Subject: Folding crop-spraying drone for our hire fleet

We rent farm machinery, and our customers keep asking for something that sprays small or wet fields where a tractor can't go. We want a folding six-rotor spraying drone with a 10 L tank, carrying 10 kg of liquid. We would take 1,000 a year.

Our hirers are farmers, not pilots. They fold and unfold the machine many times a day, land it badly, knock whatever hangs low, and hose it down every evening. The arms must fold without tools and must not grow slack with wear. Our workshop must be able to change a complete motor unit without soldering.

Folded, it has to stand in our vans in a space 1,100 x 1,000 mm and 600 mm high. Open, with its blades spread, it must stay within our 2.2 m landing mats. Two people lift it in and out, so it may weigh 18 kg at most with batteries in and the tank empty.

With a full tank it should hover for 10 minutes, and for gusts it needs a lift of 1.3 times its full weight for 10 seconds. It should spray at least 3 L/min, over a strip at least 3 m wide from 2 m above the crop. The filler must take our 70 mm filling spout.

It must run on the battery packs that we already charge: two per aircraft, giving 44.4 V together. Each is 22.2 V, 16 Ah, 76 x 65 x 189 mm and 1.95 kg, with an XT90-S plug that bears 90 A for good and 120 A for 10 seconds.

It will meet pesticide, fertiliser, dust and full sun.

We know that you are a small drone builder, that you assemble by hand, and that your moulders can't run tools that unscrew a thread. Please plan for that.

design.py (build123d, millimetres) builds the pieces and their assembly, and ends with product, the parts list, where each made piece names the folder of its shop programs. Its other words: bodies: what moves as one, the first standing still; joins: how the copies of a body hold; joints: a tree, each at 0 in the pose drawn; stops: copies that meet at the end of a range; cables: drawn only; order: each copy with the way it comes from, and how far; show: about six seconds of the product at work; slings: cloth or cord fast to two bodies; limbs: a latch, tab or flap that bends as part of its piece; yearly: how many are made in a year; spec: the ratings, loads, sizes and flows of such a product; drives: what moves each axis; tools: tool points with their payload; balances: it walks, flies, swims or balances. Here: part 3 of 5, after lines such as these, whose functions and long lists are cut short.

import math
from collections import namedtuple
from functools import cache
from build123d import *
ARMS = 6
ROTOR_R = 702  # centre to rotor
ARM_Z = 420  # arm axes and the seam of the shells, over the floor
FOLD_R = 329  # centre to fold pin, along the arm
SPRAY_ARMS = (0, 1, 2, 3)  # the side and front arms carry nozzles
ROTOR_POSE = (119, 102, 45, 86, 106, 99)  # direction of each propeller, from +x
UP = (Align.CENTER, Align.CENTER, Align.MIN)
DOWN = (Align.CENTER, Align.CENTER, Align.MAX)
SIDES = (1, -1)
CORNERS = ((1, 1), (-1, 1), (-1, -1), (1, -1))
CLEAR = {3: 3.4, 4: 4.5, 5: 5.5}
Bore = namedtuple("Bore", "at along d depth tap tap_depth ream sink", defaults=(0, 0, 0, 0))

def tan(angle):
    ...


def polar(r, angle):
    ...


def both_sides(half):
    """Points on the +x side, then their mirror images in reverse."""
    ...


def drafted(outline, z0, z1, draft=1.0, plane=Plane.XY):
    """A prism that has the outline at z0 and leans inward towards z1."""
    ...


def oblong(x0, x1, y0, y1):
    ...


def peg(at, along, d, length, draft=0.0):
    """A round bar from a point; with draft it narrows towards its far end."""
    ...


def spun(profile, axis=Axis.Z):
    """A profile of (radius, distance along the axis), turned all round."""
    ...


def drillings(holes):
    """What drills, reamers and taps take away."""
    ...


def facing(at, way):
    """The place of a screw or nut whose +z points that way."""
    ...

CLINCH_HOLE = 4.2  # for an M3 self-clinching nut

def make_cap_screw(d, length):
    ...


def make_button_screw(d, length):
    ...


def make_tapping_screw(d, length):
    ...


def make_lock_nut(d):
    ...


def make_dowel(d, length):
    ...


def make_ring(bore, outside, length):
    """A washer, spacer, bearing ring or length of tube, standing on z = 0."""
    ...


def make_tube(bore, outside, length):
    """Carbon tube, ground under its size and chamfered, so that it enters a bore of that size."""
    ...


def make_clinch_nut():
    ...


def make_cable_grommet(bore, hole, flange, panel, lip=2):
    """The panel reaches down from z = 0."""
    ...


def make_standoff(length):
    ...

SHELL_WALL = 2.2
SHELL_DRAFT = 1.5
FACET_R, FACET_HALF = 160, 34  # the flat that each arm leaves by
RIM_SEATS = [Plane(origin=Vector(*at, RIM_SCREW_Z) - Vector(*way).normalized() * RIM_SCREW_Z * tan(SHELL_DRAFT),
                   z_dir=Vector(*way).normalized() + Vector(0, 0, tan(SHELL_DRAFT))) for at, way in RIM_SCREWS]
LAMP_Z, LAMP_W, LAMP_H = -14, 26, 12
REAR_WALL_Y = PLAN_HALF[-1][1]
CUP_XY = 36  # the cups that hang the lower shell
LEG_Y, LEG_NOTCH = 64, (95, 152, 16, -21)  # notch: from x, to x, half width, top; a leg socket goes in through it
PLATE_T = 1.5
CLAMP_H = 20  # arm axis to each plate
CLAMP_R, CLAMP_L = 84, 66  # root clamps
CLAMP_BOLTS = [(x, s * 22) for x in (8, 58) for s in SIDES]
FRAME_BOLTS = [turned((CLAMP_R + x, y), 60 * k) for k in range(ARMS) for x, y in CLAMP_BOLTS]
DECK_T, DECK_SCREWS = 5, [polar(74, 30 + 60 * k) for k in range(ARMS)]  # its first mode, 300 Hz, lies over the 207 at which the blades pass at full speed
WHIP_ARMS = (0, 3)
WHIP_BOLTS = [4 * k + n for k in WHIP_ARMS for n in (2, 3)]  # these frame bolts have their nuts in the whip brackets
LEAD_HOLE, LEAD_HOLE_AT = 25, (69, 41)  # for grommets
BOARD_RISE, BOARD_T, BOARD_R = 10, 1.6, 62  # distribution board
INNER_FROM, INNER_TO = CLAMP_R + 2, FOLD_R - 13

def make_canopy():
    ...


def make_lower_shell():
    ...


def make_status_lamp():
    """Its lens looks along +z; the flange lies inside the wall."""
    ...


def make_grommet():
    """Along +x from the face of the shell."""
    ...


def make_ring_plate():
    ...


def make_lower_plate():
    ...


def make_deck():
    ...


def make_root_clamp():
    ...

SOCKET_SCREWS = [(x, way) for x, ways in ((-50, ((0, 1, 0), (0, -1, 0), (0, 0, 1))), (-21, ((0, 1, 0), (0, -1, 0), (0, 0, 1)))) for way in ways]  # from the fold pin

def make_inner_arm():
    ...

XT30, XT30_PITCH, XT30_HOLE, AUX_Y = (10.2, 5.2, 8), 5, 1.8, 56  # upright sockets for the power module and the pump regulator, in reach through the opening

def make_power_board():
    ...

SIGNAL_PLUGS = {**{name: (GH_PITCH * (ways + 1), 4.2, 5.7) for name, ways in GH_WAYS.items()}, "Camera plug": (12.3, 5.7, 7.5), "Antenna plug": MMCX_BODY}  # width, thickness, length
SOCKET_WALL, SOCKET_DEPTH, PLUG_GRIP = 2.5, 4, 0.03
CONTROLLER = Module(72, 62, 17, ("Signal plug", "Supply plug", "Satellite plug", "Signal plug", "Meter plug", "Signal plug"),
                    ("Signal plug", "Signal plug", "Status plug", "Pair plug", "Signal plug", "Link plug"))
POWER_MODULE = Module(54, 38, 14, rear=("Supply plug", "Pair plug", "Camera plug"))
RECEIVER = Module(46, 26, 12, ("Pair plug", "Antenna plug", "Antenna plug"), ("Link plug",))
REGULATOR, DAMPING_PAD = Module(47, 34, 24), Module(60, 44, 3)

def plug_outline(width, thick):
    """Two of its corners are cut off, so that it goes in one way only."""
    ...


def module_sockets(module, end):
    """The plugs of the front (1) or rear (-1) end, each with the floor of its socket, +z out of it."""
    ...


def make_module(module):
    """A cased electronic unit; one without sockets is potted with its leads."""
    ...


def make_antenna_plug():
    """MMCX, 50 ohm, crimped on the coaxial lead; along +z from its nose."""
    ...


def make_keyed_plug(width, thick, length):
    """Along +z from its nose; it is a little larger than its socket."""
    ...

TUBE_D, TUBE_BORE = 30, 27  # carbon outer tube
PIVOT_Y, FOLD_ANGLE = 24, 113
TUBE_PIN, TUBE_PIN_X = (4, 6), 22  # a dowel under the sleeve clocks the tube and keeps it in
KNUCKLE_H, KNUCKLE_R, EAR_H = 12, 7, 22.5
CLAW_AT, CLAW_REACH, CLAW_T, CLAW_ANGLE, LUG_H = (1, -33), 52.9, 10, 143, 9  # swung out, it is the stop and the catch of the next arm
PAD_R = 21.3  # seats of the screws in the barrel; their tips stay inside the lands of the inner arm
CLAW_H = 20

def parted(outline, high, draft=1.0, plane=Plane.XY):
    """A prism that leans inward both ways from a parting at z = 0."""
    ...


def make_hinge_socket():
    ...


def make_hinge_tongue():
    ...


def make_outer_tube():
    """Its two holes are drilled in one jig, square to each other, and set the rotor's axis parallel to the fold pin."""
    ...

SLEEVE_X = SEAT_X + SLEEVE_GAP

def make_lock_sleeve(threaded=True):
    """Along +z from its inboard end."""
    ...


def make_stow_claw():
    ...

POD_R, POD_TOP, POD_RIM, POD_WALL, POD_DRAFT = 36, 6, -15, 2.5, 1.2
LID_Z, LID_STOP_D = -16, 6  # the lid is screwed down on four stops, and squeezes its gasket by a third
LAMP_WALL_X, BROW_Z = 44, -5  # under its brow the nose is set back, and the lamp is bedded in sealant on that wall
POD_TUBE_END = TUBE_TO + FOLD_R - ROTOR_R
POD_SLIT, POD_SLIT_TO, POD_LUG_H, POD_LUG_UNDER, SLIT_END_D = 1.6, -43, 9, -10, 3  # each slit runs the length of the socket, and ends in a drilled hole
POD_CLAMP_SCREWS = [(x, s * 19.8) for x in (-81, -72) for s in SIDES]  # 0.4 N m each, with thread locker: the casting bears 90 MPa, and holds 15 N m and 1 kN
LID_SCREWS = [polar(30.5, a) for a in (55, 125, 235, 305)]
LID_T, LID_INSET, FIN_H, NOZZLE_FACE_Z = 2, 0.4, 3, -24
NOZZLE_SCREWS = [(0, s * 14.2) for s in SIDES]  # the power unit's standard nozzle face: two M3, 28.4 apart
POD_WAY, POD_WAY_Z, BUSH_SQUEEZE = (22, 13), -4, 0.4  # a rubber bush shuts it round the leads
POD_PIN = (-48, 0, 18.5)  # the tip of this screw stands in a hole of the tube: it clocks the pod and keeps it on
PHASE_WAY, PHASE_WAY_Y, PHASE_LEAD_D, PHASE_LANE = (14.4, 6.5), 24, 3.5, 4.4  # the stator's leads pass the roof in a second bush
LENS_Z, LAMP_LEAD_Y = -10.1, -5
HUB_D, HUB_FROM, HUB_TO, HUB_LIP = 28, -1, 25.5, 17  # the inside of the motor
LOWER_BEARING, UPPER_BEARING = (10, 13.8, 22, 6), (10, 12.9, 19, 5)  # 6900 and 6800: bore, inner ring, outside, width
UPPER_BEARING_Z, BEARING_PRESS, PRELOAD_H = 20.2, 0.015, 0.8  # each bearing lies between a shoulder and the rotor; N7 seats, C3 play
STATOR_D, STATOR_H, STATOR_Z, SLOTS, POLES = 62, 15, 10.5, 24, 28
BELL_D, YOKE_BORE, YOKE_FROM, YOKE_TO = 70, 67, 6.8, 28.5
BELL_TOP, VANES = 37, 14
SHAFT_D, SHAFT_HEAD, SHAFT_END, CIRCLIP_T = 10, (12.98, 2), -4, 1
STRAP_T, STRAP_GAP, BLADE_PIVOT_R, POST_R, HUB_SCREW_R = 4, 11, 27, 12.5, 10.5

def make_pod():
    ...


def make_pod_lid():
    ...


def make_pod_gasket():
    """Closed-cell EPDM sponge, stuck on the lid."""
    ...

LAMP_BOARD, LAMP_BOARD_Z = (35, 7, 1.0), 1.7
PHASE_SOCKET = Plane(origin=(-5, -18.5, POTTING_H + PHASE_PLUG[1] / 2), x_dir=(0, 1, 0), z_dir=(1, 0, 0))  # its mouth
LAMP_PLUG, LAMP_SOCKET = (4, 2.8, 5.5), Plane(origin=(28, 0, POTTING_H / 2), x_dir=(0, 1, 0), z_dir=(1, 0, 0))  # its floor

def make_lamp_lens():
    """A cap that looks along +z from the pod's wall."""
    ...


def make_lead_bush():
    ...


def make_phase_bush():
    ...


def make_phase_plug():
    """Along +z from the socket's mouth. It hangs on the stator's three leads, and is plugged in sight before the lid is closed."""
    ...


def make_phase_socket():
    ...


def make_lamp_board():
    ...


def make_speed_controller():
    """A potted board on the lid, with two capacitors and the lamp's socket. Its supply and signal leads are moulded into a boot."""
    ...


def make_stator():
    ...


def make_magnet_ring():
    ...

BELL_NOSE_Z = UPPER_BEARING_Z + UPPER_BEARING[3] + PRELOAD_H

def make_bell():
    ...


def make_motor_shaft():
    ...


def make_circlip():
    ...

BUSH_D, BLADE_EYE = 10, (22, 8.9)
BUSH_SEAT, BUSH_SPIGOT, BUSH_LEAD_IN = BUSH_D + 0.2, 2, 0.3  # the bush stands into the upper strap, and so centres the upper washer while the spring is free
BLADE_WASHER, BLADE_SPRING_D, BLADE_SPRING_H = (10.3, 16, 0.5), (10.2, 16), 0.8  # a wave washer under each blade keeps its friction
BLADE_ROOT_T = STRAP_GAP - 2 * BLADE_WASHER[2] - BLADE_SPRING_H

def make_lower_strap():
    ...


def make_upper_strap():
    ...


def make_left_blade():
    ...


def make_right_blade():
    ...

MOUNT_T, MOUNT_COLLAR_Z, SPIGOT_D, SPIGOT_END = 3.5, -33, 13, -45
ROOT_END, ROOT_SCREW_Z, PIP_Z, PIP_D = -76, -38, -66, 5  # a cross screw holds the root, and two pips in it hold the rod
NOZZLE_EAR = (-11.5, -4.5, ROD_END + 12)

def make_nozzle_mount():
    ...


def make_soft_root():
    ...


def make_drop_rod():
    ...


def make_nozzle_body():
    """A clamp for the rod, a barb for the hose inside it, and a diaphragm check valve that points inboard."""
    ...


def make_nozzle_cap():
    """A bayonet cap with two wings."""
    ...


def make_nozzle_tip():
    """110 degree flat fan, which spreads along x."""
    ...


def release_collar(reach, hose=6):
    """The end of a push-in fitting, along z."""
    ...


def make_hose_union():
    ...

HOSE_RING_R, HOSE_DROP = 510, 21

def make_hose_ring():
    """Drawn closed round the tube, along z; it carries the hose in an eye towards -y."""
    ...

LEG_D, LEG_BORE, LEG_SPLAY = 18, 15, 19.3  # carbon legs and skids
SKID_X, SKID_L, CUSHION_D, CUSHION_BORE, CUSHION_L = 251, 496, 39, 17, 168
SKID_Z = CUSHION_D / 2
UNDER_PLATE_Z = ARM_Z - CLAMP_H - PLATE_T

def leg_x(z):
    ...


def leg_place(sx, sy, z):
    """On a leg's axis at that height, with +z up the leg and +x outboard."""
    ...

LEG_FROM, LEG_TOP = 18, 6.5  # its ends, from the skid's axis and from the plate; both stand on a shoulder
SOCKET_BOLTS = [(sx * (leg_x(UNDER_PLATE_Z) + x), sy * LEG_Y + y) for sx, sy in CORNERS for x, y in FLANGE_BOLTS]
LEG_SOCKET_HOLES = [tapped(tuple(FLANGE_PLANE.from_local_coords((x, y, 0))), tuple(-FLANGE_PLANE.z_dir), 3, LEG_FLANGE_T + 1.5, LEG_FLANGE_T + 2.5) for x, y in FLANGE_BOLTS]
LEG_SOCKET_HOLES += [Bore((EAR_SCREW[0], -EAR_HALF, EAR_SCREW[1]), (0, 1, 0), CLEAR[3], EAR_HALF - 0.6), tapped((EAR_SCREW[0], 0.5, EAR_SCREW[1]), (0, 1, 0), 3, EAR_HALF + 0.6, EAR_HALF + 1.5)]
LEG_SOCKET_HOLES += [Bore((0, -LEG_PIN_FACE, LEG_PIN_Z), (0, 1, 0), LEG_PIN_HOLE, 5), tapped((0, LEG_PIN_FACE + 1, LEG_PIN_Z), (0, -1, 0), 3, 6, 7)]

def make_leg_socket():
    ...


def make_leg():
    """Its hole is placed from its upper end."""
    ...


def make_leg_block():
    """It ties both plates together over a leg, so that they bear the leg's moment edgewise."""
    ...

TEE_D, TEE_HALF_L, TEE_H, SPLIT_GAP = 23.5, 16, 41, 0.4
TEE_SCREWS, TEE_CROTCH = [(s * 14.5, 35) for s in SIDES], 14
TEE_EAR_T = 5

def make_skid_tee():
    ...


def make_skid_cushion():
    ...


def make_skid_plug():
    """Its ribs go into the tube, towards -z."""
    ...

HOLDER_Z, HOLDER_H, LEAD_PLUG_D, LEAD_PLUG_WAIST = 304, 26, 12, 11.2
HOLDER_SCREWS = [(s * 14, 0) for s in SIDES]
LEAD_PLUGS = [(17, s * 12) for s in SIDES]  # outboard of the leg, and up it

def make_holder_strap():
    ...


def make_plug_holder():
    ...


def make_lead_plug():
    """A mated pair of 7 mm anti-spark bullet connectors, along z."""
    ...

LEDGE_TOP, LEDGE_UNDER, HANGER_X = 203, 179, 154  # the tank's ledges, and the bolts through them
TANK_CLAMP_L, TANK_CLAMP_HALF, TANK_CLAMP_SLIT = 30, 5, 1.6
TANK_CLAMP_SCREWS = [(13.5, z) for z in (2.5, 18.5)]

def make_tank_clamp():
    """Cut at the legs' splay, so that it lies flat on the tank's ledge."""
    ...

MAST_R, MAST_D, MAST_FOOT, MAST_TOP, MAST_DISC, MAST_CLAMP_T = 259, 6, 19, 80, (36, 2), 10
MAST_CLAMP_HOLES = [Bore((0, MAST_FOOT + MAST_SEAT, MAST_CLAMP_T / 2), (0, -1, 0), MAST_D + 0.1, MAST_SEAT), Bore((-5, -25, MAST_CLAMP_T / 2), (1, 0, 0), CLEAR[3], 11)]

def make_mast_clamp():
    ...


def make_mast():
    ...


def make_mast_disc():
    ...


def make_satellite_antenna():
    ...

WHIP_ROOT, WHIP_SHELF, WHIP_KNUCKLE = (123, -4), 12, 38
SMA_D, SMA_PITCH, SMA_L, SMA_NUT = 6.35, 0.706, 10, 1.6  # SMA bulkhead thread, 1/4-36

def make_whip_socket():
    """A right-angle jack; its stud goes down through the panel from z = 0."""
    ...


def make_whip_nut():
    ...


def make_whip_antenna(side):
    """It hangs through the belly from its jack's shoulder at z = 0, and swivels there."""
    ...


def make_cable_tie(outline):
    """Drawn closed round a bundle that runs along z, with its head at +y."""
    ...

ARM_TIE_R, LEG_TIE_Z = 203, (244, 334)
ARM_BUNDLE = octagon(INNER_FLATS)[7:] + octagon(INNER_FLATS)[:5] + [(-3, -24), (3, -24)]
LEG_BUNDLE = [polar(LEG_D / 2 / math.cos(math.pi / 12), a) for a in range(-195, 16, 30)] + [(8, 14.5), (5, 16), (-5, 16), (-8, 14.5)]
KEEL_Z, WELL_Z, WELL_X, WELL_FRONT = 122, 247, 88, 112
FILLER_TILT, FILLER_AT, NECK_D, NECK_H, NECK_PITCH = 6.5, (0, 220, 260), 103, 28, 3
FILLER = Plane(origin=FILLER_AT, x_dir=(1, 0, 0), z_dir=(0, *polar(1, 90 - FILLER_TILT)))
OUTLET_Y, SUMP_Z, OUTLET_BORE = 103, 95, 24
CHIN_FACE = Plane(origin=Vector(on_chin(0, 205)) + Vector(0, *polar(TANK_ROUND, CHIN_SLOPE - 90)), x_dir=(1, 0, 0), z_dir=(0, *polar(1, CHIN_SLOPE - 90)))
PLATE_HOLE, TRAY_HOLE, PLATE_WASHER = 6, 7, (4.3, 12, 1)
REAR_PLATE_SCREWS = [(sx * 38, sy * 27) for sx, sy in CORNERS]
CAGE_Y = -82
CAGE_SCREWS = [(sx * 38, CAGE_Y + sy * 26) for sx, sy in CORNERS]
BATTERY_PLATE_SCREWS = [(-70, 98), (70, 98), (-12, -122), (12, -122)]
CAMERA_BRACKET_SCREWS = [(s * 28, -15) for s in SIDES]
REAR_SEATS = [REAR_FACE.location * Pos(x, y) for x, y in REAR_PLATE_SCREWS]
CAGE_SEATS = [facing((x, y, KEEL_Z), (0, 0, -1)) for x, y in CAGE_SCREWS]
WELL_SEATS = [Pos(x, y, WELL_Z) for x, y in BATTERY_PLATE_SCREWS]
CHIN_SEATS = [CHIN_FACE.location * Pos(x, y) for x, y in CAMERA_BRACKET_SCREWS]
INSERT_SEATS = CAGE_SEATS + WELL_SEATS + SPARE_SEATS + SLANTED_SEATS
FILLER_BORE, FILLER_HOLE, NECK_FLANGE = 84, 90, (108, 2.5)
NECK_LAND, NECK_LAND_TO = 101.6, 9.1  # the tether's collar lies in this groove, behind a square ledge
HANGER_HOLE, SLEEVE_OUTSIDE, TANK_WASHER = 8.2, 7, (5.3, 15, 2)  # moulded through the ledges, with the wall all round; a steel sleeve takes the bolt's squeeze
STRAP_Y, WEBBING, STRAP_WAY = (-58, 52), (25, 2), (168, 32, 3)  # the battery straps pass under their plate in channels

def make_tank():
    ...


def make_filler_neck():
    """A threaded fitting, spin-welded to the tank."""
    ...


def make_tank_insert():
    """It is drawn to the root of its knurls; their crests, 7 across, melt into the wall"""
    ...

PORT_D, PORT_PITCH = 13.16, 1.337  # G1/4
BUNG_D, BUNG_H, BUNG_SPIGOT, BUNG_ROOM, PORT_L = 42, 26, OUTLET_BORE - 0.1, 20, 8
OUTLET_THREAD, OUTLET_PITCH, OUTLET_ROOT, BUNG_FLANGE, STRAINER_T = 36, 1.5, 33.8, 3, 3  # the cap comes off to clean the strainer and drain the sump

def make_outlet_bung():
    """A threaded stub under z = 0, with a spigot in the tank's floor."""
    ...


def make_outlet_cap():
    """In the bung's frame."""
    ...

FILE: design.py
def make_outlet_strainer():
    """A sealing washer with a thimble that stands up in the sump. The mesh in its windows isn't drawn"""
    with BuildPart() as strainer:
        add(spun([(7.5, 0), (17.5, 0), (17.5, STRAINER_T), (8.5, STRAINER_T), (7.5, 26), (0, 26), (0, 25), (6.5, 25)]))
        with Locations((0, 0, 14)), PolarLocations(7, 4):
            Box(5, 8, 19, mode=Mode.SUBTRACT)
    return strainer.part


CAP_D, CAP_LIFT, CAP_WALL, GASKET_T, CAP_GRIPS = 110, 10, 3, 2, 12
CAP_ROOF = NECK_H + 0.8 * GASKET_T - CAP_LIFT  # the gasket is squeezed by a fifth
CAP_CROWN, GASKET_D = CAP_ROOF + CAP_WALL + 5, 100
CAP_CORE, CAP_PLAIN, CAP_THREAD = NECK_D - 1.08 * NECK_PITCH, 2, 15
BREATHER_D, BREATHER_PITCH, BREATHER_L, BREATHER_NECK, BREATHER_HEAD = 12, 1.5, 8, (15, 2), (26, 3)
CAP_BOSS = (BREATHER_D + 6, 7)


def make_filler_cap(threaded=True):
    """Along +z from its rim."""
    r, top, boss, under = CAP_D / 2, CAP_ROOF + CAP_WALL, CAP_BOSS[0] / 2, CAP_CROWN - CAP_BOSS[1]
    skirt = [(CAP_CORE / 2 - 0.2, CAP_ROOF), (CAP_CORE / 2 - 0.1, CAP_THREAD), (NECK_D / 2, CAP_THREAD) if threaded else (CAP_CORE / 2 + 0.08, CAP_PLAIN + 1.2), (NECK_D / 2, CAP_PLAIN),
             (NECK_D / 2 + 0.3, CAP_PLAIN - 0.3)]
    port = [(BREATHER_D / 2, CAP_CROWN), (BREATHER_D / 2, under)] if threaded else [((BREATHER_D - BREATHER_PITCH) / 2 - by, z) for by, z in ((0.1, CAP_CROWN), (0, under))]
    with BuildPart() as cap:
        add(spun([(NECK_D / 2 + 0.6, 0), (r - 0.9, 0), (r - 1.3, top - 1.5), (r - 2.8, top), (42, top), (40, top + 2), (boss + 1.5, top + 4), (boss + 1, CAP_CROWN), *port,
                  (boss - 0.2, under), (boss, top + 1.2), (38.5, top - 0.8), (40.5, CAP_ROOF), *skirt]))
        with PolarLocations(0, CAP_GRIPS):
            add(drafted([(r - 3, -8), (r + 0.3, -4), (r + 0.3, 4), (r - 3, 8)], 0, top - 2, 1.5))
        with PolarLocations(0, 4, start_angle=45):
            add(drafted(oblong(15, 42, -1.6, 1.6), top + 0.5, CAP_CROWN, 3))
    return cap.part


def make_cap_gasket():
    return make_ring(FILLER_BORE, GASKET_D, GASKET_T)


def make_breather():
    """It lets air in and no liquid out, and the tether's eye turns under its head. The rubber valve in its bore isn't drawn"""
    (neck, neck_h), (head, head_h) = BREATHER_NECK, BREATHER_HEAD
    with BuildPart() as breather:
        add(spun([(1.5, -BREATHER_L), (BREATHER_D / 2, -BREATHER_L), (BREATHER_D / 2, 0), (neck / 2, 0), (neck / 2, neck_h), (head / 2, neck_h), (head / 2, neck_h + head_h - 1),
                  (head / 2 - 1.5, neck_h + head_h), (1.5, neck_h + head_h)]))
    return breather.part


TETHER_W, TETHER_T, TETHER_EYE, TETHER_REACH = 14, 1.5, 26, 65
TETHER_HOLE = BREATHER_NECK[0] + 0.6
COLLAR_WALL, COLLAR_H, COLLAR_EAR, COLLAR_SCREW_Y, COLLAR_WINDOW = 3.5, 6.5, 3.5, 60, 26
COLLAR_SCREW_Z, COLLAR_FACE = NECK_FLANGE[1] + COLLAR_H / 2, TETHER_W / 2 + 0.5 + COLLAR_EAR
TETHER_PIN_R = 1.6
TETHER_LOW, TETHER_Z = COLLAR_SCREW_Z - TETHER_PIN_R - TETHER_T, CAP_LIFT + CAP_CROWN + 0.2
COLLAR_HOLES = [Bore((COLLAR_FACE, COLLAR_SCREW_Y, COLLAR_SCREW_Z), (-1, 0, 0), 3.2, 2 * COLLAR_FACE + 1)]


def collar_moulding():
    """A slit ring that snaps over the neck's thread; its screw keeps it shut, and carries the tether; in the filler's frame."""
    middle, r = Plane.XY.offset(COLLAR_SCREW_Z), NECK_LAND / 2
    with BuildPart() as collar:
        add([peg(middle.origin, (0, 0, s), NECK_LAND + 2 * COLLAR_WALL, COLLAR_H / 2, 1) for s in SIDES])
        add(parted(oblong(-COLLAR_FACE, COLLAR_FACE, r - 2, COLLAR_SCREW_Y + 4), COLLAR_H / 2, 0.6, middle))
        add([peg(middle.origin, (0, 0, s), NECK_LAND, COLLAR_H / 2, -0.6) for s in SIDES], mode=Mode.SUBTRACT)
        add(parted(oblong(COLLAR_EAR - COLLAR_FACE, COLLAR_FACE - COLLAR_EAR, 0, CAP_D), COLLAR_H / 2, -0.6, middle), mode=Mode.SUBTRACT)
        add(drafted(oblong(-CAP_D, CAP_D, -COLLAR_WINDOW / 2, COLLAR_WINDOW / 2), 0.3, COLLAR_H / 2, -25, middle), mode=Mode.SUBTRACT)  # the neck shows on both sides, under the cap's rim
    return collar.part


def make_tether_collar():
    with BuildPart() as collar:
        add(collar_moulding())
        add(drillings(COLLAR_HOLES), mode=Mode.SUBTRACT)
    return collar.part


def make_cap_tether():
    """An eye on the breather, a loop, and a closed knuckle on the collar's screw; in the filler's frame."""
    reach, low = TETHER_REACH, TETHER_LOW
    middle, radius = (TETHER_Z + low + TETHER_T) / 2, (TETHER_Z - low + TETHER_T) / 2
    with BuildPart() as tether:
        with BuildSketch(Plane.XY.offset(TETHER_Z)):
            Circle(TETHER_EYE / 2)
            Rectangle(TETHER_W, reach, align=(Align.CENTER, Align.MIN))
            Circle(TETHER_HOLE / 2, mode=Mode.SUBTRACT)
        extrude(amount=TETHER_T)
        with BuildSketch(Plane.YZ):
            with Locations((reach, middle)):
                Circle(radius)
                Circle(radius - TETHER_T, mode=Mode.SUBTRACT)
                Rectangle(2 * radius, 2 * radius, align=(Align.MAX, Align.CENTER), mode=Mode.SUBTRACT)
            with Locations((COLLAR_SCREW_Y, COLLAR_SCREW_Z)):
                Circle(TETHER_PIN_R + TETHER_T)
                Circle(TETHER_PIN_R, mode=Mode.SUBTRACT)
            Polygon(*oblong(COLLAR_SCREW_Y, reach, low, low + TETHER_T), align=None)
        extrude(amount=TETHER_W / 2, both=True)
    return tether.part


# Batteries: two 6-cell packs of 16 Ah
PACK, PACK_X, PACK_Y = (76, 184, 65), 39.5, 0
SHEET_T, GUARD_T = 1.5, 2  # sheet is bent at a radius of its thickness
PAD_T = 4  # the packs slide in over the heads of the plate's screws
STRAP_TAIL_Z = 16

XT60, XT90, BALANCE_PLUG = (15.6, 8, 16), (21, 10.5, 24), (20, 5, 20)


def battery_plate_outline():
    with BuildSketch() as plate:
        Polygon(*both_sides([(WELL_X - 6, 106), (WELL_X - 6, -94), (76, -102), (30, -102), (20, -134)]), align=None)
        fillet(vertices(), 3)
        for s in SIDES:
            with Locations([(s * 38, y) for y in range(-72, 85, 13)]):
                SlotOverall(52, 5, rotation=s * 30, mode=Mode.SUBTRACT)
            with Locations([(s * (WELL_X - 6), y) for y in STRAP_Y]):
                RectangleRounded(8, WEBBING[0] + 5, 2, mode=Mode.SUBTRACT)
        with Locations(BATTERY_PLATE_SCREWS):
            Circle(TRAY_HOLE / 2, mode=Mode.SUBTRACT)
    return plate.sketch


def make_battery_plate():
    with BuildPart() as plate:
        extrude(battery_plate_outline(), amount=SHEET_T)
    return plate.part


def make_battery():
    with BuildPart() as pack:
        Box(*PACK, align=UP)
        fillet(pack.edges().filter_by(Axis.Y), 6)
    return pack.part


def make_battery_pad():
    """It keeps a pack from sliding and chafing."""
    with BuildPart() as pad:
        Box(PACK[0] - 16, PACK[1] - 14, PAD_T, align=DOWN)
    return pad.part


def make_battery_end():
    """The moulded guard on each end of a pack."""
    with BuildPart() as guard:
        with BuildSketch():
            RectangleRounded(PACK[0] - 8, PACK[2] - 2, 9)
        extrude(amount=2.5)
        chamfer(guard.faces().sort_by(Axis.Z)[-1].edges(), 1.2)
    return guard.part


def make_battery_strap():
    """The loop takes 458 of its 600; the rest goes back through the buckle, and is pressed down over the top and side."""
    half, thick = PACK_X + PACK[0] / 2, WEBBING[1]
    with BuildPart() as strap:
        with BuildSketch(Plane.XZ):
            for grow, mode in ((thick, Mode.ADD), (0, Mode.SUBTRACT)):
                with BuildSketch(mode=mode) as loop:
                    Polygon(*both_sides([(half + 1 + grow, -SHEET_T - PAD_T - grow), (half + 1 + grow, 10), (half + grow, PACK[2] + grow)]), align=None)
                    fillet(loop.vertices().group_by(Axis.Y)[-1], 6 + grow)
            with BuildSketch() as tail:
                Polygon(*oblong(0, half + 2 * thick, STRAP_TAIL_Z, PACK[2] + 2 * thick), align=None)
                fillet(tail.vertices().sort_by_distance((half, PACK[2], 0))[0], 6 + 2 * thick)
                with BuildSketch(mode=Mode.SUBTRACT) as under:
                    Polygon(*oblong(-1, half + thick / 2, 0, PACK[2] + thick / 2), align=None)
                    fillet(under.vertices().sort_by_distance((half, PACK[2], 0))[0], 6 + thick / 2)
        extrude(amount=WEBBING[0] / 2, both=True)
        with Locations((6, 0, PACK[2] + thick)):
            Box(26, WEBBING[0] + 4, 3, align=UP)  # buckle
    return strap.part


def make_plug(width, thick, length, mated=False):
    """A keyed plug along z, or a pair of them pushed together."""
    with BuildPart() as plug:
        with BuildSketch():
            Polygon(*plug_outline(width, thick), align=None)
        extrude(amount=length if mated else length / 2, both=True)
        if not mated:
            with Locations((0, 0, length / 2)), GridLocations(width / 2, 1, 2, 1):
                Cylinder(thick / 4.5, length / 3, mode=Mode.SUBTRACT)
    return plug.part


def bent(line, y0, y1, thick=SHEET_T):
    """Sheet whose middle runs along a line of (x, z), from y0 to y1."""
    path = [Vector(*p) for p in line]
    ways = [(b - a).normalized() for a, b in zip(path, path[1:])]
    left = [Vector(0, 0, 1).cross(w) for w in ways]
    mitres = [left[0], *[(m + n) / (1 + m.dot(n)) for m, n in zip(left, left[1:])], left[-1]]
    with BuildPart() as sheet:
        with BuildSketch(Plane.XZ.offset(-y0)) as section:
            Polygon(*[tuple(p + m * (s * thick / 2))[:2] for s in (-1, 1) for p, m in list(zip(path, mitres))[::-s]], align=None)
            for p, m, a, b in zip(path[1:], mitres[1:], ways, ways[1:]):
                for s in SIDES:
                    fillet(section.vertices().sort_by_distance(p + m * (s * thick / 2))[0], thick + thick * (s * a.cross(b).Z < 0))
        extrude(amount=y0 - y1)
    return sheet.part


WHIP_BOLT_X = CLAMP_R + CLAMP_BOLTS[-1][0]
WHIP_LINE = [(x, z - SHEET_T / 2) for x, z in ((WHIP_ROOT[0] - 7, -WHIP_SHELF), (WHIP_BOLT_X - 7, -WHIP_SHELF), (WHIP_BOLT_X - 7, 0), (WHIP_BOLT_X + 6, 0))]


def make_whip_bracket():
    """Two frame bolts hold it under the lower plate."""
    with BuildPart() as bracket:
        add(bent(WHIP_LINE, -27, 27))
        with Locations([(WHIP_BOLT_X, y) for _, y in CLAMP_BOLTS[2:]]):
            Hole(CLINCH_HOLE / 2)
        with Locations(WHIP_ROOT):
            Hole(SMA_D / 2 + 0.15)
    return bracket.part


REAR_PLATE_LINE, REAR_PLATE_HALF = both_sides([(47, 9), (47, SHEET_T / 2)])[::-1], 37


def make_rear_plate():
    with BuildPart() as plate:
        add(bent(REAR_PLATE_LINE, -REAR_PLATE_HALF, REAR_PLATE_HALF))
        with BuildSketch():
            with GridLocations(56, 1, 2, 1):
                SlotOverall(58, 8, rotation=90)
            with GridLocations(76, 28, 2, 2):
                SlotOverall(15, 4, rotation=90)
            with GridLocations(40, 28, 2, 3):
                Circle(1.5)
            with Locations(REAR_PLATE_SCREWS):
                Circle(PLATE_HOLE / 2)
        extrude(amount=SHEET_T, mode=Mode.SUBTRACT)
    return plate.part


PUMP_AT, PUMP_FOOT_T, PUMP_PORT = (0, CAGE_Y, 90), 2.5, (36, 60, -6)
PUMP_FOOT_Z = KEEL_Z - PUMP_AT[2]
PUMP_PLUG, PUMP_SOCKET = (10, 5, 14), Plane(origin=(10, 56, -41), x_dir=(0, 1, 0), z_dir=(1, 0, 0))
CAGE_W, CAGE_H, CAGE_L, CAGE_FLANGE = 100, 66, 76, 19
CAGE_LINE = both_sides([(CAGE_W / 2 - CAGE_FLANGE, -GUARD_T / 2), ((CAGE_W - GUARD_T) / 2, -GUARD_T / 2), ((CAGE_W - GUARD_T) / 2, GUARD_T / 2 - CAGE_H)])[::-1]


def make_pump_cage():
    """It hangs from its flanges on z = 0."""
    with BuildPart() as cage:
        add(bent(CAGE_LINE, -CAGE_L / 2, CAGE_L / 2, GUARD_T))
        with BuildSketch(Plane.XY.offset(-CAGE_H)):
            with GridLocations(1, 34, 1, 2):
                RectangleRounded(CAGE_W - 18, 26, 3)
        extrude(amount=GUARD_T, mode=Mode.SUBTRACT)
        with BuildSketch(Plane.YZ):
            with Locations((0, -CAGE_H / 2)):
                RectangleRounded(CAGE_L - 16, CAGE_H - 18, 4)
        extrude(amount=CAGE_W, both=True, mode=Mode.SUBTRACT)
        with Locations([(x, y - CAGE_Y) for x, y in CAGE_SCREWS]):
            Hole(PLATE_HOLE / 2, 3)
    return cage.part


def make_pump():
    """Motor, diaphragm head, pressure switch and foot; the shaft lies along y."""
    x, y, z = PUMP_PORT
    with BuildPart() as pump:
        with Locations((0, 25, 0)):
            Box(54, 46, 52, align=(Align.CENTER, Align.MIN, Align.CENTER))
        fillet(pump.edges().filter_by(Axis.Y), 9)
        with Locations((0, 56, -26)):
            Box(30, 28, 26, align=DOWN)  # pressure switch
        add(spun([(0, -42), (7, -42), (7, -40), (21, -40), (24, -37), (24, 25), (0, 25)]).moved(Rot(-90, 0, 0)))
        add(peg((-x, y, z), (1, 0, 0), 19, 2 * x))
        with Locations((0, 0, PUMP_FOOT_Z)):
            Box(90, 64, PUMP_FOOT_T, align=DOWN)
            Box(30, 50, 10, align=DOWN)
        add([peg((px, py - CAGE_Y, PUMP_FOOT_Z), (0, 0, -1), PLATE_HOLE, PUMP_FOOT_T) for px, py in CAGE_SCREWS], mode=Mode.SUBTRACT)
        add([peg((r, -40, h), (0, 1, 0), 5, 1.2) for r, h in (polar(14, 60 * k) for k in range(6))], mode=Mode.SUBTRACT)  # vents
        add([peg((0, -39, 0), (0, 1, 0), 6.05, 79), peg((0, -34, 0), (0, 1, 0), 36, 54), peg((0, 27, 0), (0, 1, 0), 24, 11)], mode=Mode.SUBTRACT)
        add(drafted(plug_outline(*PUMP_PLUG[:2]), 0, 6, 0, PUMP_SOCKET), mode=Mode.SUBTRACT)
        add([peg((s * x, y, z), (-s, 0, 0), PORT_D, 10) for s in SIDES] + [peg((-x, y, z), (1, 0, 0), 6, 2 * x)], mode=Mode.SUBTRACT)
    return pump.part


def make_pump_rotor():
    with BuildPart() as rotor:
        add([peg((0, -39, 0), (0, 1, 0), 6, 79), peg((0, -26, 0), (0, 1, 0), 34.5, 40), peg((0, -33.8, 0), (0, 1, 0), 14, 8)])
        add(peg((2, 27.2, 0), (0, 1, 0), 18, 8))  # the eccentric that works the diaphragm
    return rotor.part


ELBOW_AXIS, ELBOW_REACH, ELBOW_STUD = 15.5, 21, 7


def make_elbow():
    """G1/4 stud towards -z; an 8 mm hose goes in from +x."""
    with BuildPart() as elbow:
        with BuildSketch():
            RegularPolygon(8, 6, major_radius=False)
        extrude(amount=5.5)
        add([peg((0, 0, 0), (0, 0, -1), PORT_D, ELBOW_STUD), peg((0, 0, 0), (0, 0, 1), 15, ELBOW_AXIS + 7.4), peg((0, 0, ELBOW_AXIS), (1, 0, 0), 14.6, ELBOW_REACH)])
        add(release_collar(ELBOW_REACH, 8).moved(Location((0, 0, ELBOW_AXIS), (0, 90, 0))))
        add([peg((0, 0, -ELBOW_STUD), (0, 0, 1), 5.6, ELBOW_AXIS + 10), peg((0, 0, ELBOW_AXIS), (1, 0, 0), 5.4, 6), peg((5, 0, ELBOW_AXIS), (1, 0, 0), 8, ELBOW_REACH)], mode=Mode.SUBTRACT)
    return elbow.part


HOSE_TEE_REACH = 17


def make_hose_tee(branch):
    """Two 6 mm hoses along x, fed from -y."""
    with BuildPart() as tee:
        add([peg((-HOSE_TEE_REACH, 0, 0), (1, 0, 0), 12.4, 2 * HOSE_TEE_REACH), peg((0, 0, 0), (0, -1, 0), 12, HOSE_TEE_REACH)])
        add([release_collar(HOSE_TEE_REACH).moved(Rot(0, s * 90, 0)) for s in SIDES])
        add([peg((-HOSE_TEE_REACH, 0, 0), (1, 0, 0), 6, 2 * HOSE_TEE_REACH), peg((0, 0, 0), (0, -1, 0), 5, 6), peg((0, -5, 0), (0, -1, 0), branch, HOSE_TEE_REACH)], mode=Mode.SUBTRACT)
    return tee.part


SENSOR_NOSE, SENSOR_PLUG_L = (5, 6), 15  # with the pump's plug, these part the tank from the harness
METER_SOCKET = facing((15 - SENSOR_NOSE[1], 0, 0), (1, 0, 0))


def sensor_nose(grip=0.0):
    """Along +z from the socket's floor, with a flat that keys it."""
    return peg((0, 0, 0), (0, 0, 1), SENSOR_NOSE[0] + 2 * grip, SENSOR_NOSE[1]) - drafted(oblong(2, 3, -3, 3), 0, SENSOR_NOSE[1], 0)


def make_sensor_plug():
    with BuildPart() as plug:
        add(sensor_nose(PLUG_GRIP))
        add(spun([(0, SENSOR_NOSE[1]), (4, SENSOR_NOSE[1]), (4, SENSOR_PLUG_L - 3), (2.6, SENSOR_PLUG_L), (0, SENSOR_PLUG_L)]))
    return plug.part


def make_flow_meter():
    with BuildPart() as meter:
        Cylinder(15, 20)
        add(peg((0, -22, 0), (0, 1, 0), 12, 44))
        add(peg((0, -22, 0), (0, 1, 0), 8, 44), mode=Mode.SUBTRACT)
        add(sensor_nose().moved(METER_SOCKET), mode=Mode.SUBTRACT)
    return meter.part


BRACKET_BEND, BRACKET_DROP, BRACKET_W, BRACKET_KNEE = 52, 58, 90, 14
BRACKET_LINE = [(-23, GUARD_T / 2), (BRACKET_KNEE, GUARD_T / 2), tuple(Vector(BRACKET_KNEE, GUARD_T / 2) + Vector(polar(BRACKET_DROP, BRACKET_BEND)))[:2]]
BRACKET_FACE = Location((BRACKET_KNEE, 0, GUARD_T / 2), (0, -BRACKET_BEND, 0))  # x runs down the hanging plate
CAMERA, CAMERA_DOWN, CAMERA_SCREW_Y = (106, 44, 30), 36, 36


def make_camera_bracket():
    with BuildPart() as bracket:
        add(bent(BRACKET_LINE, -BRACKET_W / 2, BRACKET_W / 2, GUARD_T))
        with Locations([(y, x) for x, y in CAMERA_BRACKET_SCREWS]):
            Hole(PLATE_HOLE / 2, 3)
        with BuildSketch(BRACKET_FACE):
            with Locations((11, 0)):
                SlotOverall(62, 5, rotation=90)
            with Locations((CAMERA_DOWN, 0)):
                Circle(7)  # for the lead
                with GridLocations(1, 2 * CAMERA_SCREW_Y, 1, 2):
                    Circle(CLEAR[3] / 2)
        extrude(amount=GUARD_T, both=True, mode=Mode.SUBTRACT)
    return bracket.part


CAMERA_LAMP_Y, CAMERA_SOCKET = 33, facing((0, 0, SENSOR_NOSE[1]), (0, 0, -1))


def make_camera():
    with BuildPart() as camera:
        with BuildSketch():
            SlotOverall(*CAMERA[:2], rotation=90)
        extrude(amount=CAMERA[2])
        fillet(camera.faces().sort_by(Axis.Z)[-1].edges(), 2.5)
        with Locations((0, 0, CAMERA[2])):
            Cone(9, 7, 6, align=UP)
            with GridLocations(1, 2 * CAMERA_LAMP_Y, 1, 2):
                Cylinder(11, 6, mode=Mode.SUBTRACT)
        add([peg((0, s * CAMERA_SCREW_Y, 0), (0, 0, 1), 3, 7) for s in SIDES] + [sensor_nose().moved(CAMERA_SOCKET)], mode=Mode.SUBTRACT)
    return camera.part


def make_camera_lamp():
    with BuildPart() as lamp:
        Cylinder(11, 3.5, align=UP)
        chamfer(lamp.faces().sort_by(Axis.Z)[-1].edges(), 1)
    return lamp.part


# Places
EACH = range(ARMS)
BODY = Pos(0, 0, ARM_Z)
ARM = [Rot(0, 0, 60 * k) * BODY for k in EACH]
HINGE = [arm * Pos(FOLD_R, 0, 0) for arm in ARM]
CLAW = [hinge * Pos(*CLAW_AT, 0) * Rot(0, 0, 180) for hinge in HINGE]
POD = [arm * Pos(ROTOR_R, 0, 0) for arm in ARM]
ROTOR = [POD[k] * Rot(0, 0, ROTOR_POSE[k] - 60 * k) for k in EACH]
SENSE = [1 if k % 2 else -1 for k in EACH]  # 1: anticlockwise from above
SPRAY = [POD[k] for k in SPRAY_ARMS]
ALONG_X, OVER = Rot(0, 90, 0), Rot(180, 0, 0)
STRAP_Z = BELL_TOP + STRAP_T + STRAP_GAP
PIVOT = [rotor * Rot(0, 0, a) * Pos(BLADE_PIVOT_R, 0, STRAP_Z) for rotor in ROTOR for a in (0, 180)]
BLADE = [pivot * Pos(0, 0, -BLADE_WASHER[2] - BLADE_ROOT_T / 2) for pivot in PIVOT]
LID = [pod * Pos(0, 0, LID_Z) for pod in POD]
LENS = [pod * Pos(LAMP_WALL_X - (BROW_Z - LENS_Z) * tan(POD_DRAFT), 0, LENS_Z) * Rot(0, POD_DRAFT, 0) * Plane.YZ.location for pod in POD]
LAMP = [lens * Pos(0, 0, LAMP_BOARD_Z) for lens in LENS]
UNION = [pod * Pos(-44, 0, -56) * Rot(0, -52, 0) for pod in SPRAY]
LEG_SOCKET = [leg_place(sx, sy, UNDER_PLATE_Z) for sx, sy in CORNERS]
TEE = [leg_place(sx, sy, SKID_Z) for sx, sy in CORNERS]
TANK_CLAMP = [leg_place(sx, sy, LEDGE_TOP) for sx, sy in CORNERS]
HANGER = [Pos(sx * HANGER_X, sy * LEG_Y, LEDGE_UNDER) for sx, sy in CORNERS]
HOLDER = [leg_place(s, -1, HOLDER_Z) for s in SIDES]
LEAD_PLUG = [[holder * Pos(x, 0, z) * Rot(s * 90, 0, 0) for holder, s in zip(HOLDER, SIDES)] for x, z in LEAD_PLUGS]
LOWER_Z, BOARD_Z = ARM_Z - CLAMP_H, ARM_Z - CLAMP_H + BOARD_RISE
DECK_Z = ARM_Z + CLAMP_H + PLATE_T
CUPS = [(sx * CUP_XY, sy * CUP_XY) for sx, sy in CORNERS]
PLUG_Z = BOARD_Z + BOARD_T + XT60[1] / 2
AUX_SOCKETS = [Pos(0, s * AUX_Y, BOARD_Z + BOARD_T + XT30[2] / 2) for s in SIDES]
AUX_PLUGS = [socket * Pos(0, 0, XT30[2]) * Rot(0, 180, 0) for socket in AUX_SOCKETS]
DECK_TOP = DECK_Z + DECK_T
CONTROLLER_AT, RECEIVER_AT = Pos(0, 0, DECK_TOP + DAMPING_PAD.high), Pos(62, 0, DECK_TOP)
POWER_MODULE_AT, REGULATOR_AT = Pos(0, 112, LOWER_Z), Pos(0, -104, LOWER_Z)
Port = namedtuple("Port", "plug at unit")
CONTROLLER_FRONT, CONTROLLER_REAR, RECEIVER_FRONT, RECEIVER_REAR, _, POWER_OUTLETS = (
    [Port(plug, at * floor.location, unit) for plug, floor in module_sockets(module, end)]
    for unit, at, module in (("Flight controller-1", CONTROLLER_AT, CONTROLLER), ("Receiver-1", RECEIVER_AT, RECEIVER), ("Power module-1", POWER_MODULE_AT, POWER_MODULE)) for end in SIDES)
PORTS = {plug: [port for port in CONTROLLER_FRONT + CONTROLLER_REAR + RECEIVER_FRONT + RECEIVER_REAR + POWER_OUTLETS if port.plug == plug] for plug in SIGNAL_PLUGS}
MAST = ARM[0] * Pos(MAST_R - MAST_CLAMP_T / 2, 0, 0) * Plane.YZ.location
WHIP = [Pos(s * WHIP_ROOT[0], s * WHIP_ROOT[1], UNDER_PLATE_Z - WHIP_SHELF) for s in SIDES]
PUMP = Pos(PUMP_AT)
ELBOW = [Plane(origin=(0, OUTLET_Y, SUMP_Z - BUNG_H), x_dir=(0, -1, 0), z_dir=(0, 0, -1)).location]
ELBOW += [PUMP * Plane(origin=(s * PUMP_PORT[0], *PUMP_PORT[1:]), x_dir=(0, 1, 0), z_dir=(s, 0, 0)).location for s in (-1, 1)]
FLOW_METER, MAIN_TEE = Pos(PUMP_PORT[0] + ELBOW_AXIS, 34, PUMP_AT[2] + PUMP_PORT[2] - 4), Pos(PUMP_PORT[0] + ELBOW_AXIS, 84, 84)
SIDE_TEE = [Pos(at) * Rot(0, 0, -s * 90) * Rot(20, 0, 0) for s, at in zip(SIDES, ((112, 84, 94), (-92, 60, 108)))]
BRACKET = CHIN_FACE.location * Rot(0, 0, 90)
CAMERA_AT = BRACKET * BRACKET_FACE * Pos(CAMERA_DOWN, 0, GUARD_T / 2)
SENSOR_PLUGS = [CAMERA_AT * CAMERA_SOCKET, FLOW_METER * METER_SOCKET]
ON_PLATES = [seat * Pos(0, 0, thick) for seats, thick in ((REAR_SEATS + WELL_SEATS, SHEET_T), (CHIN_SEATS, GUARD_T)) for seat in seats]
ON_CAGE = [seat * Pos(0, 0, PUMP_FOOT_T + GUARD_T) for seat in CAGE_SEATS]
PACK_Z = WELL_Z + SHEET_T + PAD_T
PACKS = [Pos(s * PACK_X, PACK_Y, PACK_Z) for s in SIDES]
LOOSE_PLUGS = [facing((-59, -196, 190), (-0.5, -0.2, -0.85)), facing((-131, -180, 296), (0.55, -0.6, -0.55))]  # of the left pack, and of the craft
PLUG_PAIR = facing((133, -173, 289), (0.95, 0.1, 0.28))
PACK_PLUG = [PLUG_PAIR * Pos(0, 0, -XT90[2] / 2), LOOSE_PLUGS[0]]
CRAFT_PLUG = [PLUG_PAIR * OVER * Pos(0, 0, -XT90[2] / 2), LOOSE_PLUGS[1]]
BALANCE = [facing((-75, -136, 266), (-0.5, -0.4, -0.75)), facing((-27, -124, 285), (-0.6, -0.4, -0.65))]

if __name__ == "__main__":
    root_clamp, inner_arm, grommet, leg_socket, tee, tank_clamp = make_root_clamp(), make_inner_arm(), make_grommet(), make_leg_socket(), make_skid_tee(), make_tank_clamp()
    socket, tongue, sleeve, claw = make_hinge_socket(), make_hinge_tongue(), make_lock_sleeve(), make_stow_claw()
    pod, lid, lens, lamp_board, controller, stator = make_pod(), make_pod_lid(), make_lamp_lens(), make_lamp_board(), make_speed_controller(), make_stator()
    magnets, bell, shaft, circlip, lower_strap, upper_strap = make_magnet_ring(), make_bell(), make_motor_shaft(), make_circlip(), make_lower_strap(), make_upper_strap()
    mount, root, rod, nozzle, nozzle_cap = make_nozzle_mount(), make_soft_root(), make_drop_rod(), make_nozzle_body(), make_nozzle_cap()
    holder, holder_strap, lead_plug, cushion = make_plug_holder(), make_holder_strap(), make_lead_plug(), make_skid_cushion()
    insert, elbow, union, hose_ring = make_tank_insert(), make_elbow(), make_hose_union(), make_hose_ring()
    battery, guard, strap, camera_lamp = make_battery(), make_battery_end(), make_battery_strap(), make_camera_lamp()
    arm_tie, leg_tie, side_tee = make_cable_tie(ARM_BUNDLE), make_cable_tie(LEG_BUNDLE), make_hose_tee(6)
    cap_screw, button, tapping, nut, ring, plug = map(cache, (make_cap_screw, make_button_screw, make_tapping_screw, make_lock_nut, make_ring, make_plug))
    standoff, clinch_nut, skid_plug, leg_block, lead_bush = make_standoff(BOARD_RISE), make_clinch_nut(), make_skid_plug(), make_leg_block(), make_lead_bush()
    whip_bracket, whip_socket, whip_nut, pad = make_whip_bracket(), make_whip_socket(), make_whip_nut(), make_battery_pad()
    outer_tube, leg, skid, tube_pin = make_outer_tube(), make_leg(), make_tube(LEG_BORE, LEG_D, SKID_L), make_dowel(*TUBE_PIN)
    phase_plug, phase_socket, lamp_plug, sensor_plug = make_phase_plug(), make_phase_socket(), make_keyed_plug(*LAMP_PLUG), make_sensor_plug()
    pod_gasket, phase_bush, nozzle_tip = make_pod_gasket(), make_phase_bush(), make_nozzle_tip()
    signal_plugs = {name: make_antenna_plug() if name == "Antenna plug" else make_keyed_plug(*sizes) for name, sizes in SIGNAL_PLUGS.items()}
    lead_grommet = make_cable_grommet(19, LEAD_HOLE, 31, PLATE_T)
    assembly = Compound(children=[
        Pos(0, 0, UNDER_PLATE_Z) * make_lower_plate(),  # Lower plate-1
        *[Pos(sx * LEAD_HOLE_AT[0], sy * LEAD_HOLE_AT[1], LOWER_Z) * lead_grommet for sx, sy in CORNERS],  # Lead grommet
        Pos(0, 0, ARM_Z + CLAMP_H) * make_ring_plate(),  # Ring plate-1
        *[arm * Pos(CLAMP_R, 0, 0) * Rot(flip, 0, 0) * root_clamp for flip in (180, 0) for arm in ARM],  # Root clamp
        *[Pos(x, y, DECK_Z) * cap_screw(3, 50) for x, y in FRAME_BOLTS],  # Frame bolt
        *[Pos(x, y, UNDER_PLATE_Z - SHEET_T * (n in WHIP_BOLTS)) * OVER * clinch_nut for n, (x, y) in enumerate(FRAME_BOLTS)],  # Frame nut
        *[arm * Pos(INNER_FROM, 0, 0) * inner_arm for arm in ARM],  # Inner arm
        *[arm * Pos(FACET_R, 0, 0) * grommet for arm in ARM],  # Grommet
        BODY * make_lower_shell(),  # Lower shell-1
        BODY * make_canopy(),  # Canopy-1
        *[BODY * seat.location * tapping(2.2, 9.5) for seat in RIM_SEATS],  # Rim screw
        *[Pos(x, y, UNDER_PLATE_Z - SHELL_WALL) * OVER * button(3, 8) for x, y in CUPS],  # Shell screw
        BODY * Pos(0, REAR_WALL_Y + SHELL_WALL - LAMP_Z * tan(SHELL_DRAFT), LAMP_Z) * Rot(90 + SHELL_DRAFT, 0, 0) * make_status_lamp(),  # Status lamp-1
        *[Pos(x, y, LOWER_Z) * standoff for x, y in CUPS],  # Standoff
        Pos(0, 0, BOARD_Z) * make_power_board(),  # Power board-1
        *[Pos(x, y, BOARD_Z + BOARD_T) * button(3, 6) for x, y in CUPS],  # Board screw
        *[Rot(0, 0, 60 * k) * Pos(BOARD_R - XT60[2] / 2, 0, PLUG_Z) * Plane.YZ.location * plug(*XT60) for k in EACH],  # Arm power socket
        *[Rot(0, 0, 60 * k) * Pos(BOARD_R + XT60[2] / 2, 0, PLUG_Z) * Plane.YZ.location * plug(*XT60) for k in EACH],  # Arm power plug
        *[at * plug(*XT30) for at in AUX_SOCKETS],  # Unit power socket
        *[at * plug(*XT30) for at in AUX_PLUGS],  # Unit power plug
        POWER_MODULE_AT * make_module(POWER_MODULE),  # Power module-1
        REGULATOR_AT * make_module(REGULATOR),  # Pump regulator-1
        *[Pos(x, y, ARM_Z + CLAMP_H) * OVER * clinch_nut for x, y in DECK_SCREWS],  # Deck nut
        Pos(0, 0, DECK_Z) * make_deck(),  # Deck-1
        *[Pos(x, y, DECK_TOP) * button(3, 8) for x, y in DECK_SCREWS],  # Deck screw
        Pos(0, 0, DECK_TOP) * make_module(DAMPING_PAD),  # Damping pad-1
        CONTROLLER_AT * make_module(CONTROLLER),  # Flight controller-1
        RECEIVER_AT * make_module(RECEIVER),  # Receiver-1
        *[port.at * signal_plugs[port.plug] for port in PORTS["Pair plug"]],  # Pair plug
        *[port.at * signal_plugs[port.plug] for port in PORTS["Signal plug"]],  # Signal plug
        *[port.at * signal_plugs[port.plug] for port in PORTS["Meter plug"]],  # Meter plug
        *[port.at * signal_plugs[port.plug] for port in PORTS["Status plug"]],  # Status plug
        *[port.at * signal_plugs[port.plug] for port in PORTS["Supply plug"]],  # Supply plug
        *[port.at * signal_plugs[port.plug] for port in PORTS["Link plug"]],  # Link plug
        *[port.at * signal_plugs[port.plug] for port in PORTS["Satellite plug"]],  # Satellite plug
        *[port.at * signal_plugs[port.plug] for port in PORTS["Camera plug"]],  # Camera plug
        *[port.at * signal_plugs[port.plug] for port in PORTS["Antenna plug"]],  # Antenna plug
        *[Rot(0, 0, 60 * k) * Pos(0, 0, UNDER_PLATE_Z) * whip_bracket for k in WHIP_ARMS],  # Whip bracket
        *[at * whip_socket for at in WHIP],  # Whip socket
        *[at * Pos(0, 0, -SHEET_T - SMA_NUT) * whip_nut for at in WHIP],  # Whip nut
        WHIP[0] * make_whip_antenna(1),  # Radio antenna-1
        WHIP[1] * make_whip_antenna(-1),  # Telemetry antenna-1
        MAST * make_mast_clamp(),  # Mast clamp-1
        MAST * facing(MAST_CLAMP_HOLES[1].at, (-1, 0, 0)) * button(3, 16),  # Mast clamp screw-1
        MAST * facing(MAST_CLAMP_HOLES[1].at, (1, 0, 0)) * Pos(0, 0, 10) * nut(3),  # Mast clamp nut-1
        BODY * Pos(MAST_R, 0, MAST_FOOT) * make_mast(),  # Mast-1
        BODY * Pos(MAST_R, 0, MAST_TOP) * make_mast_disc(),  # Mast disc-1
        BODY * Pos(MAST_R, 0, MAST_TOP + MAST_DISC[1]) * make_satellite_antenna(),  # Satellite antenna-1
        *[at * socket for at in HINGE],  # Hinge socket
        *[at * facing(Vector(x, 0, 0) + Vector(way) * PAD_R, way) * button(3, 8) for at in HINGE for x, way in SOCKET_SCREWS],  # Socket screw
        *[at * tongue for at in HINGE],  # Hinge tongue
        *[at * Pos(0, PIVOT_Y, EAR_H) * cap_screw(4, 55) for at in HINGE],  # Fold pin
        *[at * Pos(0, PIVOT_Y, -EAR_H) * OVER * nut(4) for at in HINGE],  # Fold nut
        *[at * Pos(SLEEVE_X, 0, 0) * ALONG_X * sleeve for at in HINGE],  # Lock sleeve
        *[at * claw for at in CLAW],  # Stow claw
        *[at * Pos(0, 0, CLAW_H) * cap_screw(3, 45) for at in CLAW],  # Claw pin
        *[at * Pos(0, 0, -CLAW_H) * OVER * nut(3) for at in CLAW],  # Claw nut
        *[at * outer_tube for at in HINGE],  # Outer tube
        *[at * facing((TUBE_PIN_X, TUBE_BORE / 2, 0), (0, 1, 0)) * tube_pin for at in HINGE],  # Tube pin
        *[at * pod for at in POD],  # Pod
        *[at * Pos(x, y, POD_LUG_H) * cap_screw(3, 16) for at in POD for x, y in POD_CLAMP_SCREWS],  # Pod clamp screw
        *[at * Pos(POD_PIN) * button(3, 5) for at in POD],  # Pod lock screw
        *[at * Pos(POD_TUBE_END, 0, POD_WAY_Z) * Plane.YZ.location * lead_bush for at in POD],  # Lead bush

        *[at * Pos(0, PHASE_WAY_Y, POD_TOP) * Rot(0, 0, 90) * OVER * phase_bush for at in POD],  # Phase bush
        *[at * lid for at in POD],  # Pod lid
        *[at * pod_gasket for at in LID],  # Pod gasket
        *[at * Pos(x, y, -LID_T) * OVER * button(3, 8) for at in LID for x, y in LID_SCREWS],  # Lid screw
        *[at * controller for at in LID],  # Speed controller
        *[at * PHASE_SOCKET.location * phase_socket for at in LID],  # Phase socket
        *[at * PHASE_SOCKET.location * phase_plug for at in LID],  # Phase plug
        *[at * LAMP_SOCKET.location * lamp_plug for at in LID],  # Lamp plug
        *[at * lens for at in LENS],  # Lamp lens
        *[at * lamp_board for at in LAMP],  # Lamp board
        *[at * Pos(0, 0, STATOR_Z) * stator for at in POD],  # Stator
        *[at * Pos(0, 0, HUB_FROM) * ring(LOWER_BEARING[1], *LOWER_BEARING[2:]) for at in POD],  # Lower bearing outer ring
        *[at * Pos(0, 0, HUB_FROM) * ring(*LOWER_BEARING[:2], LOWER_BEARING[3]) for at in POD],  # Lower bearing inner ring
        *[at * Pos(0, 0, UPPER_BEARING_Z) * ring(UPPER_BEARING[1], *UPPER_BEARING[2:]) for at in POD],  # Upper bearing outer ring
        *[at * Pos(0, 0, UPPER_BEARING_Z) * ring(*UPPER_BEARING[:2], UPPER_BEARING[3]) for at in POD],  # Upper bearing inner ring
        *[at * Pos(0, 0, BELL_NOSE_Z - PRELOAD_H) * ring(SHAFT_D + 0.1, 12.6, PRELOAD_H + 0.2) for at in ROTOR],  # Preload spring
        *[at * Pos(0, 0, YOKE_FROM) * magnets for at in ROTOR],  # Magnet ring
        *[at * bell for at in ROTOR],  # Bell
        *[at * shaft for at in ROTOR],  # Motor shaft
        *[at * Pos(0, 0, HUB_FROM - CIRCLIP_T) * circlip for at in ROTOR],  # Shaft circlip
        *[at * Pos(0, 0, BELL_TOP) * lower_strap for at in ROTOR],  # Lower strap
        *[at * Pos(0, s * HUB_SCREW_R, BELL_TOP + STRAP_T) * cap_screw(3, 10) for at in ROTOR for s in SIDES],  # Hub screw
        *[at * Pos(s * POST_R, 0, BELL_TOP + STRAP_T) * ring(3.2, 6, STRAP_GAP) for at in ROTOR for s in SIDES],  # Strap post
        *[at * Pos(0, 0, -STRAP_GAP) * ring(4.2, BUSH_D, STRAP_GAP + BUSH_SPIGOT) for at in PIVOT],  # Blade bush
        *[at * Pos(0, 0, -STRAP_GAP) * ring(*BLADE_SPRING_D, BLADE_SPRING_H + 0.2) for at in PIVOT],  # Blade spring
        *[at * Pos(0, 0, z) * ring(*BLADE_WASHER) for at in PIVOT for z in (BLADE_SPRING_H - STRAP_GAP, -BLADE_WASHER[2])],  # Blade washer
        *[at * make_right_blade() for n, at in enumerate(BLADE) if SENSE[n // 2] < 0],  # Right blade
        *[at * make_left_blade() for n, at in enumerate(BLADE) if SENSE[n // 2] > 0],  # Left blade
        *[at * Pos(0, 0, STRAP_Z) * upper_strap for at in ROTOR],  # Upper strap
        *[at * Pos(s * POST_R, 0, STRAP_Z + STRAP_T) * button(3, 18) for at in ROTOR for s in SIDES],  # Post screw
        *[at * Pos(0, 0, STRAP_T) * button(4, 20) for at in PIVOT],  # Blade bolt
        *[at * mount for at in SPRAY],  # Nozzle mount
        *[at * Pos(x, y, NOZZLE_FACE_Z - MOUNT_T) * OVER * cap_screw(3, 8) for at in SPRAY for x, y in NOZZLE_SCREWS],  # Mount screw
        *[at * root for at in SPRAY],  # Soft root
        *[at * facing((0, -10.3, ROOT_SCREW_Z), (0, -1, 0)) * tapping(2.9, 19) for at in SPRAY],  # Root screw
        *[at * rod for at in SPRAY],  # Drop rod
        *[at * nozzle for at in SPRAY],  # Nozzle body
        *[at * facing(NOZZLE_EAR, (0, -1, 0)) * button(3, 8) for at in SPRAY],  # Nozzle screw
        *[at * nozzle_cap for at in SPRAY],  # Nozzle cap
        *[POD[k] * Rot(0, 0, -60 * k) * nozzle_tip for k in SPRAY_ARMS],  # Nozzle tip
        *[at * union for at in UNION],  # Hose union
        *[ARM[k] * Pos(HOSE_RING_R, 0, 0) * Plane.YZ.location * hose_ring for k in SPRAY_ARMS],  # Hose ring
        *[ARM[k] * Pos(ARM_TIE_R, 0, 0) * Plane.YZ.location * arm_tie for k in SPRAY_ARMS],  # Arm tie
        *[at * leg_socket for at in LEG_SOCKET],  # Leg socket
        *[Pos(sx * leg_x(UNDER_PLATE_Z), sy * LEG_Y, LOWER_Z) * Rot(0, 0, 90 - 90 * sx) * leg_block for sx, sy in CORNERS],  # Leg block
        *[Pos(x, y, DECK_Z) * cap_screw(3, 50) for x, y in SOCKET_BOLTS],  # Leg socket screw
        *[at * facing(LEG_SOCKET_HOLES[4].at, (0, -1, 0)) * cap_screw(3, 16) for at in LEG_SOCKET],  # Leg clamp screw
        *[at * facing(LEG_SOCKET_HOLES[6].at, (0, -1, 0)) * button(3, 25) for at in LEG_SOCKET],  # Leg lock screw
        *[at * Pos(0, 0, LEG_FROM) * leg for at in TEE],  # Leg
        *[Pos(s * SKID_X, SKID_L / 2, SKID_Z) * Rot(90, 0, 0) * skid for s in SIDES],  # Skid
        *[at * tee for at in TEE],  # Skid tee
        *[at * Pos(TEE_EAR_T, y, z) * ALONG_X * button(3, 16) for at in TEE for y, z in TEE_SCREWS],  # Tee screw
        *[at * Pos(TEE_D / 2, 0, TEE_CROTCH) * ALONG_X * button(3, 30) for at in TEE],  # Crotch screw
        *[at * Pos(-x, y, z) * Rot(0, -90, 0) * nut(3) for at in TEE for x, y, z in [(TEE_EAR_T, *p) for p in TEE_SCREWS] + [(TEE_D / 2, 0, TEE_CROTCH)]],  # Tee nut
        *[Pos(sx * SKID_X, sy * SKID_L / 2, SKID_Z) * Rot(sy * 90, 0, 0) * cushion for sx, sy in CORNERS],  # Skid cushion
        *[Pos(sx * SKID_X, sy * SKID_L / 2, SKID_Z) * Rot(-sy * 90, 0, 0) * skid_plug for sx, sy in CORNERS],  # Skid plug
        *[at * tank_clamp for at in TANK_CLAMP],  # Tank clamp
        *[at * facing((x, TANK_CLAMP_HALF, z), (0, 1, 0)) * cap_screw(3, 10) for at in TANK_CLAMP for x, z in TANK_CLAMP_SCREWS],  # Tank clamp screw
        *[at * holder for at in HOLDER],  # Plug holder
        *[at * Rot(0, 0, 180) * holder_strap for at in HOLDER],  # Holder strap
        *[at * Pos(TEE_EAR_T, y, z) * ALONG_X * button(3, 16) for at in HOLDER for y, z in HOLDER_SCREWS],  # Holder screw
        *[at * Pos(-TEE_EAR_T, y, z) * Rot(0, -90, 0) * nut(3) for at in HOLDER for y, z in HOLDER_SCREWS],  # Holder nut
        *[at * lead_plug for at in LEAD_PLUG[0]],  # Plus connector
        *[at * lead_plug for at in LEAD_PLUG[1]],  # Minus connector
        *[leg_place(s, 1, z) * Rot(0, 0, 90 - 90 * s) * leg_tie for s in SIDES for z in LEG_TIE_Z],  # Leg tie
        make_tank(),  # Tank-1
        *[at * insert for at in INSERT_SEATS],  # Tank insert
        *[at * ring(TANK_WASHER[0], SLEEVE_OUTSIDE, LEDGE_TOP - LEDGE_UNDER) for at in HANGER],  # Tank sleeve
        *[at * OVER * ring(*TANK_WASHER) for at in HANGER],  # Tank washer
        *[at * OVER * Pos(0, 0, TANK_WASHER[2]) * cap_screw(5, 35) for at in HANGER],  # Tank bolt
        Pos(0, OUTLET_Y, SUMP_Z) * make_outlet_bung(),  # Outlet bung-1
        Pos(0, OUTLET_Y, SUMP_Z + PORT_L - BUNG_H) * make_outlet_strainer(),  # Outlet strainer-1
        Pos(0, OUTLET_Y, SUMP_Z) * make_outlet_cap(),  # Outlet cap-1
        FILLER.location * make_filler_neck(),  # Filler neck-1
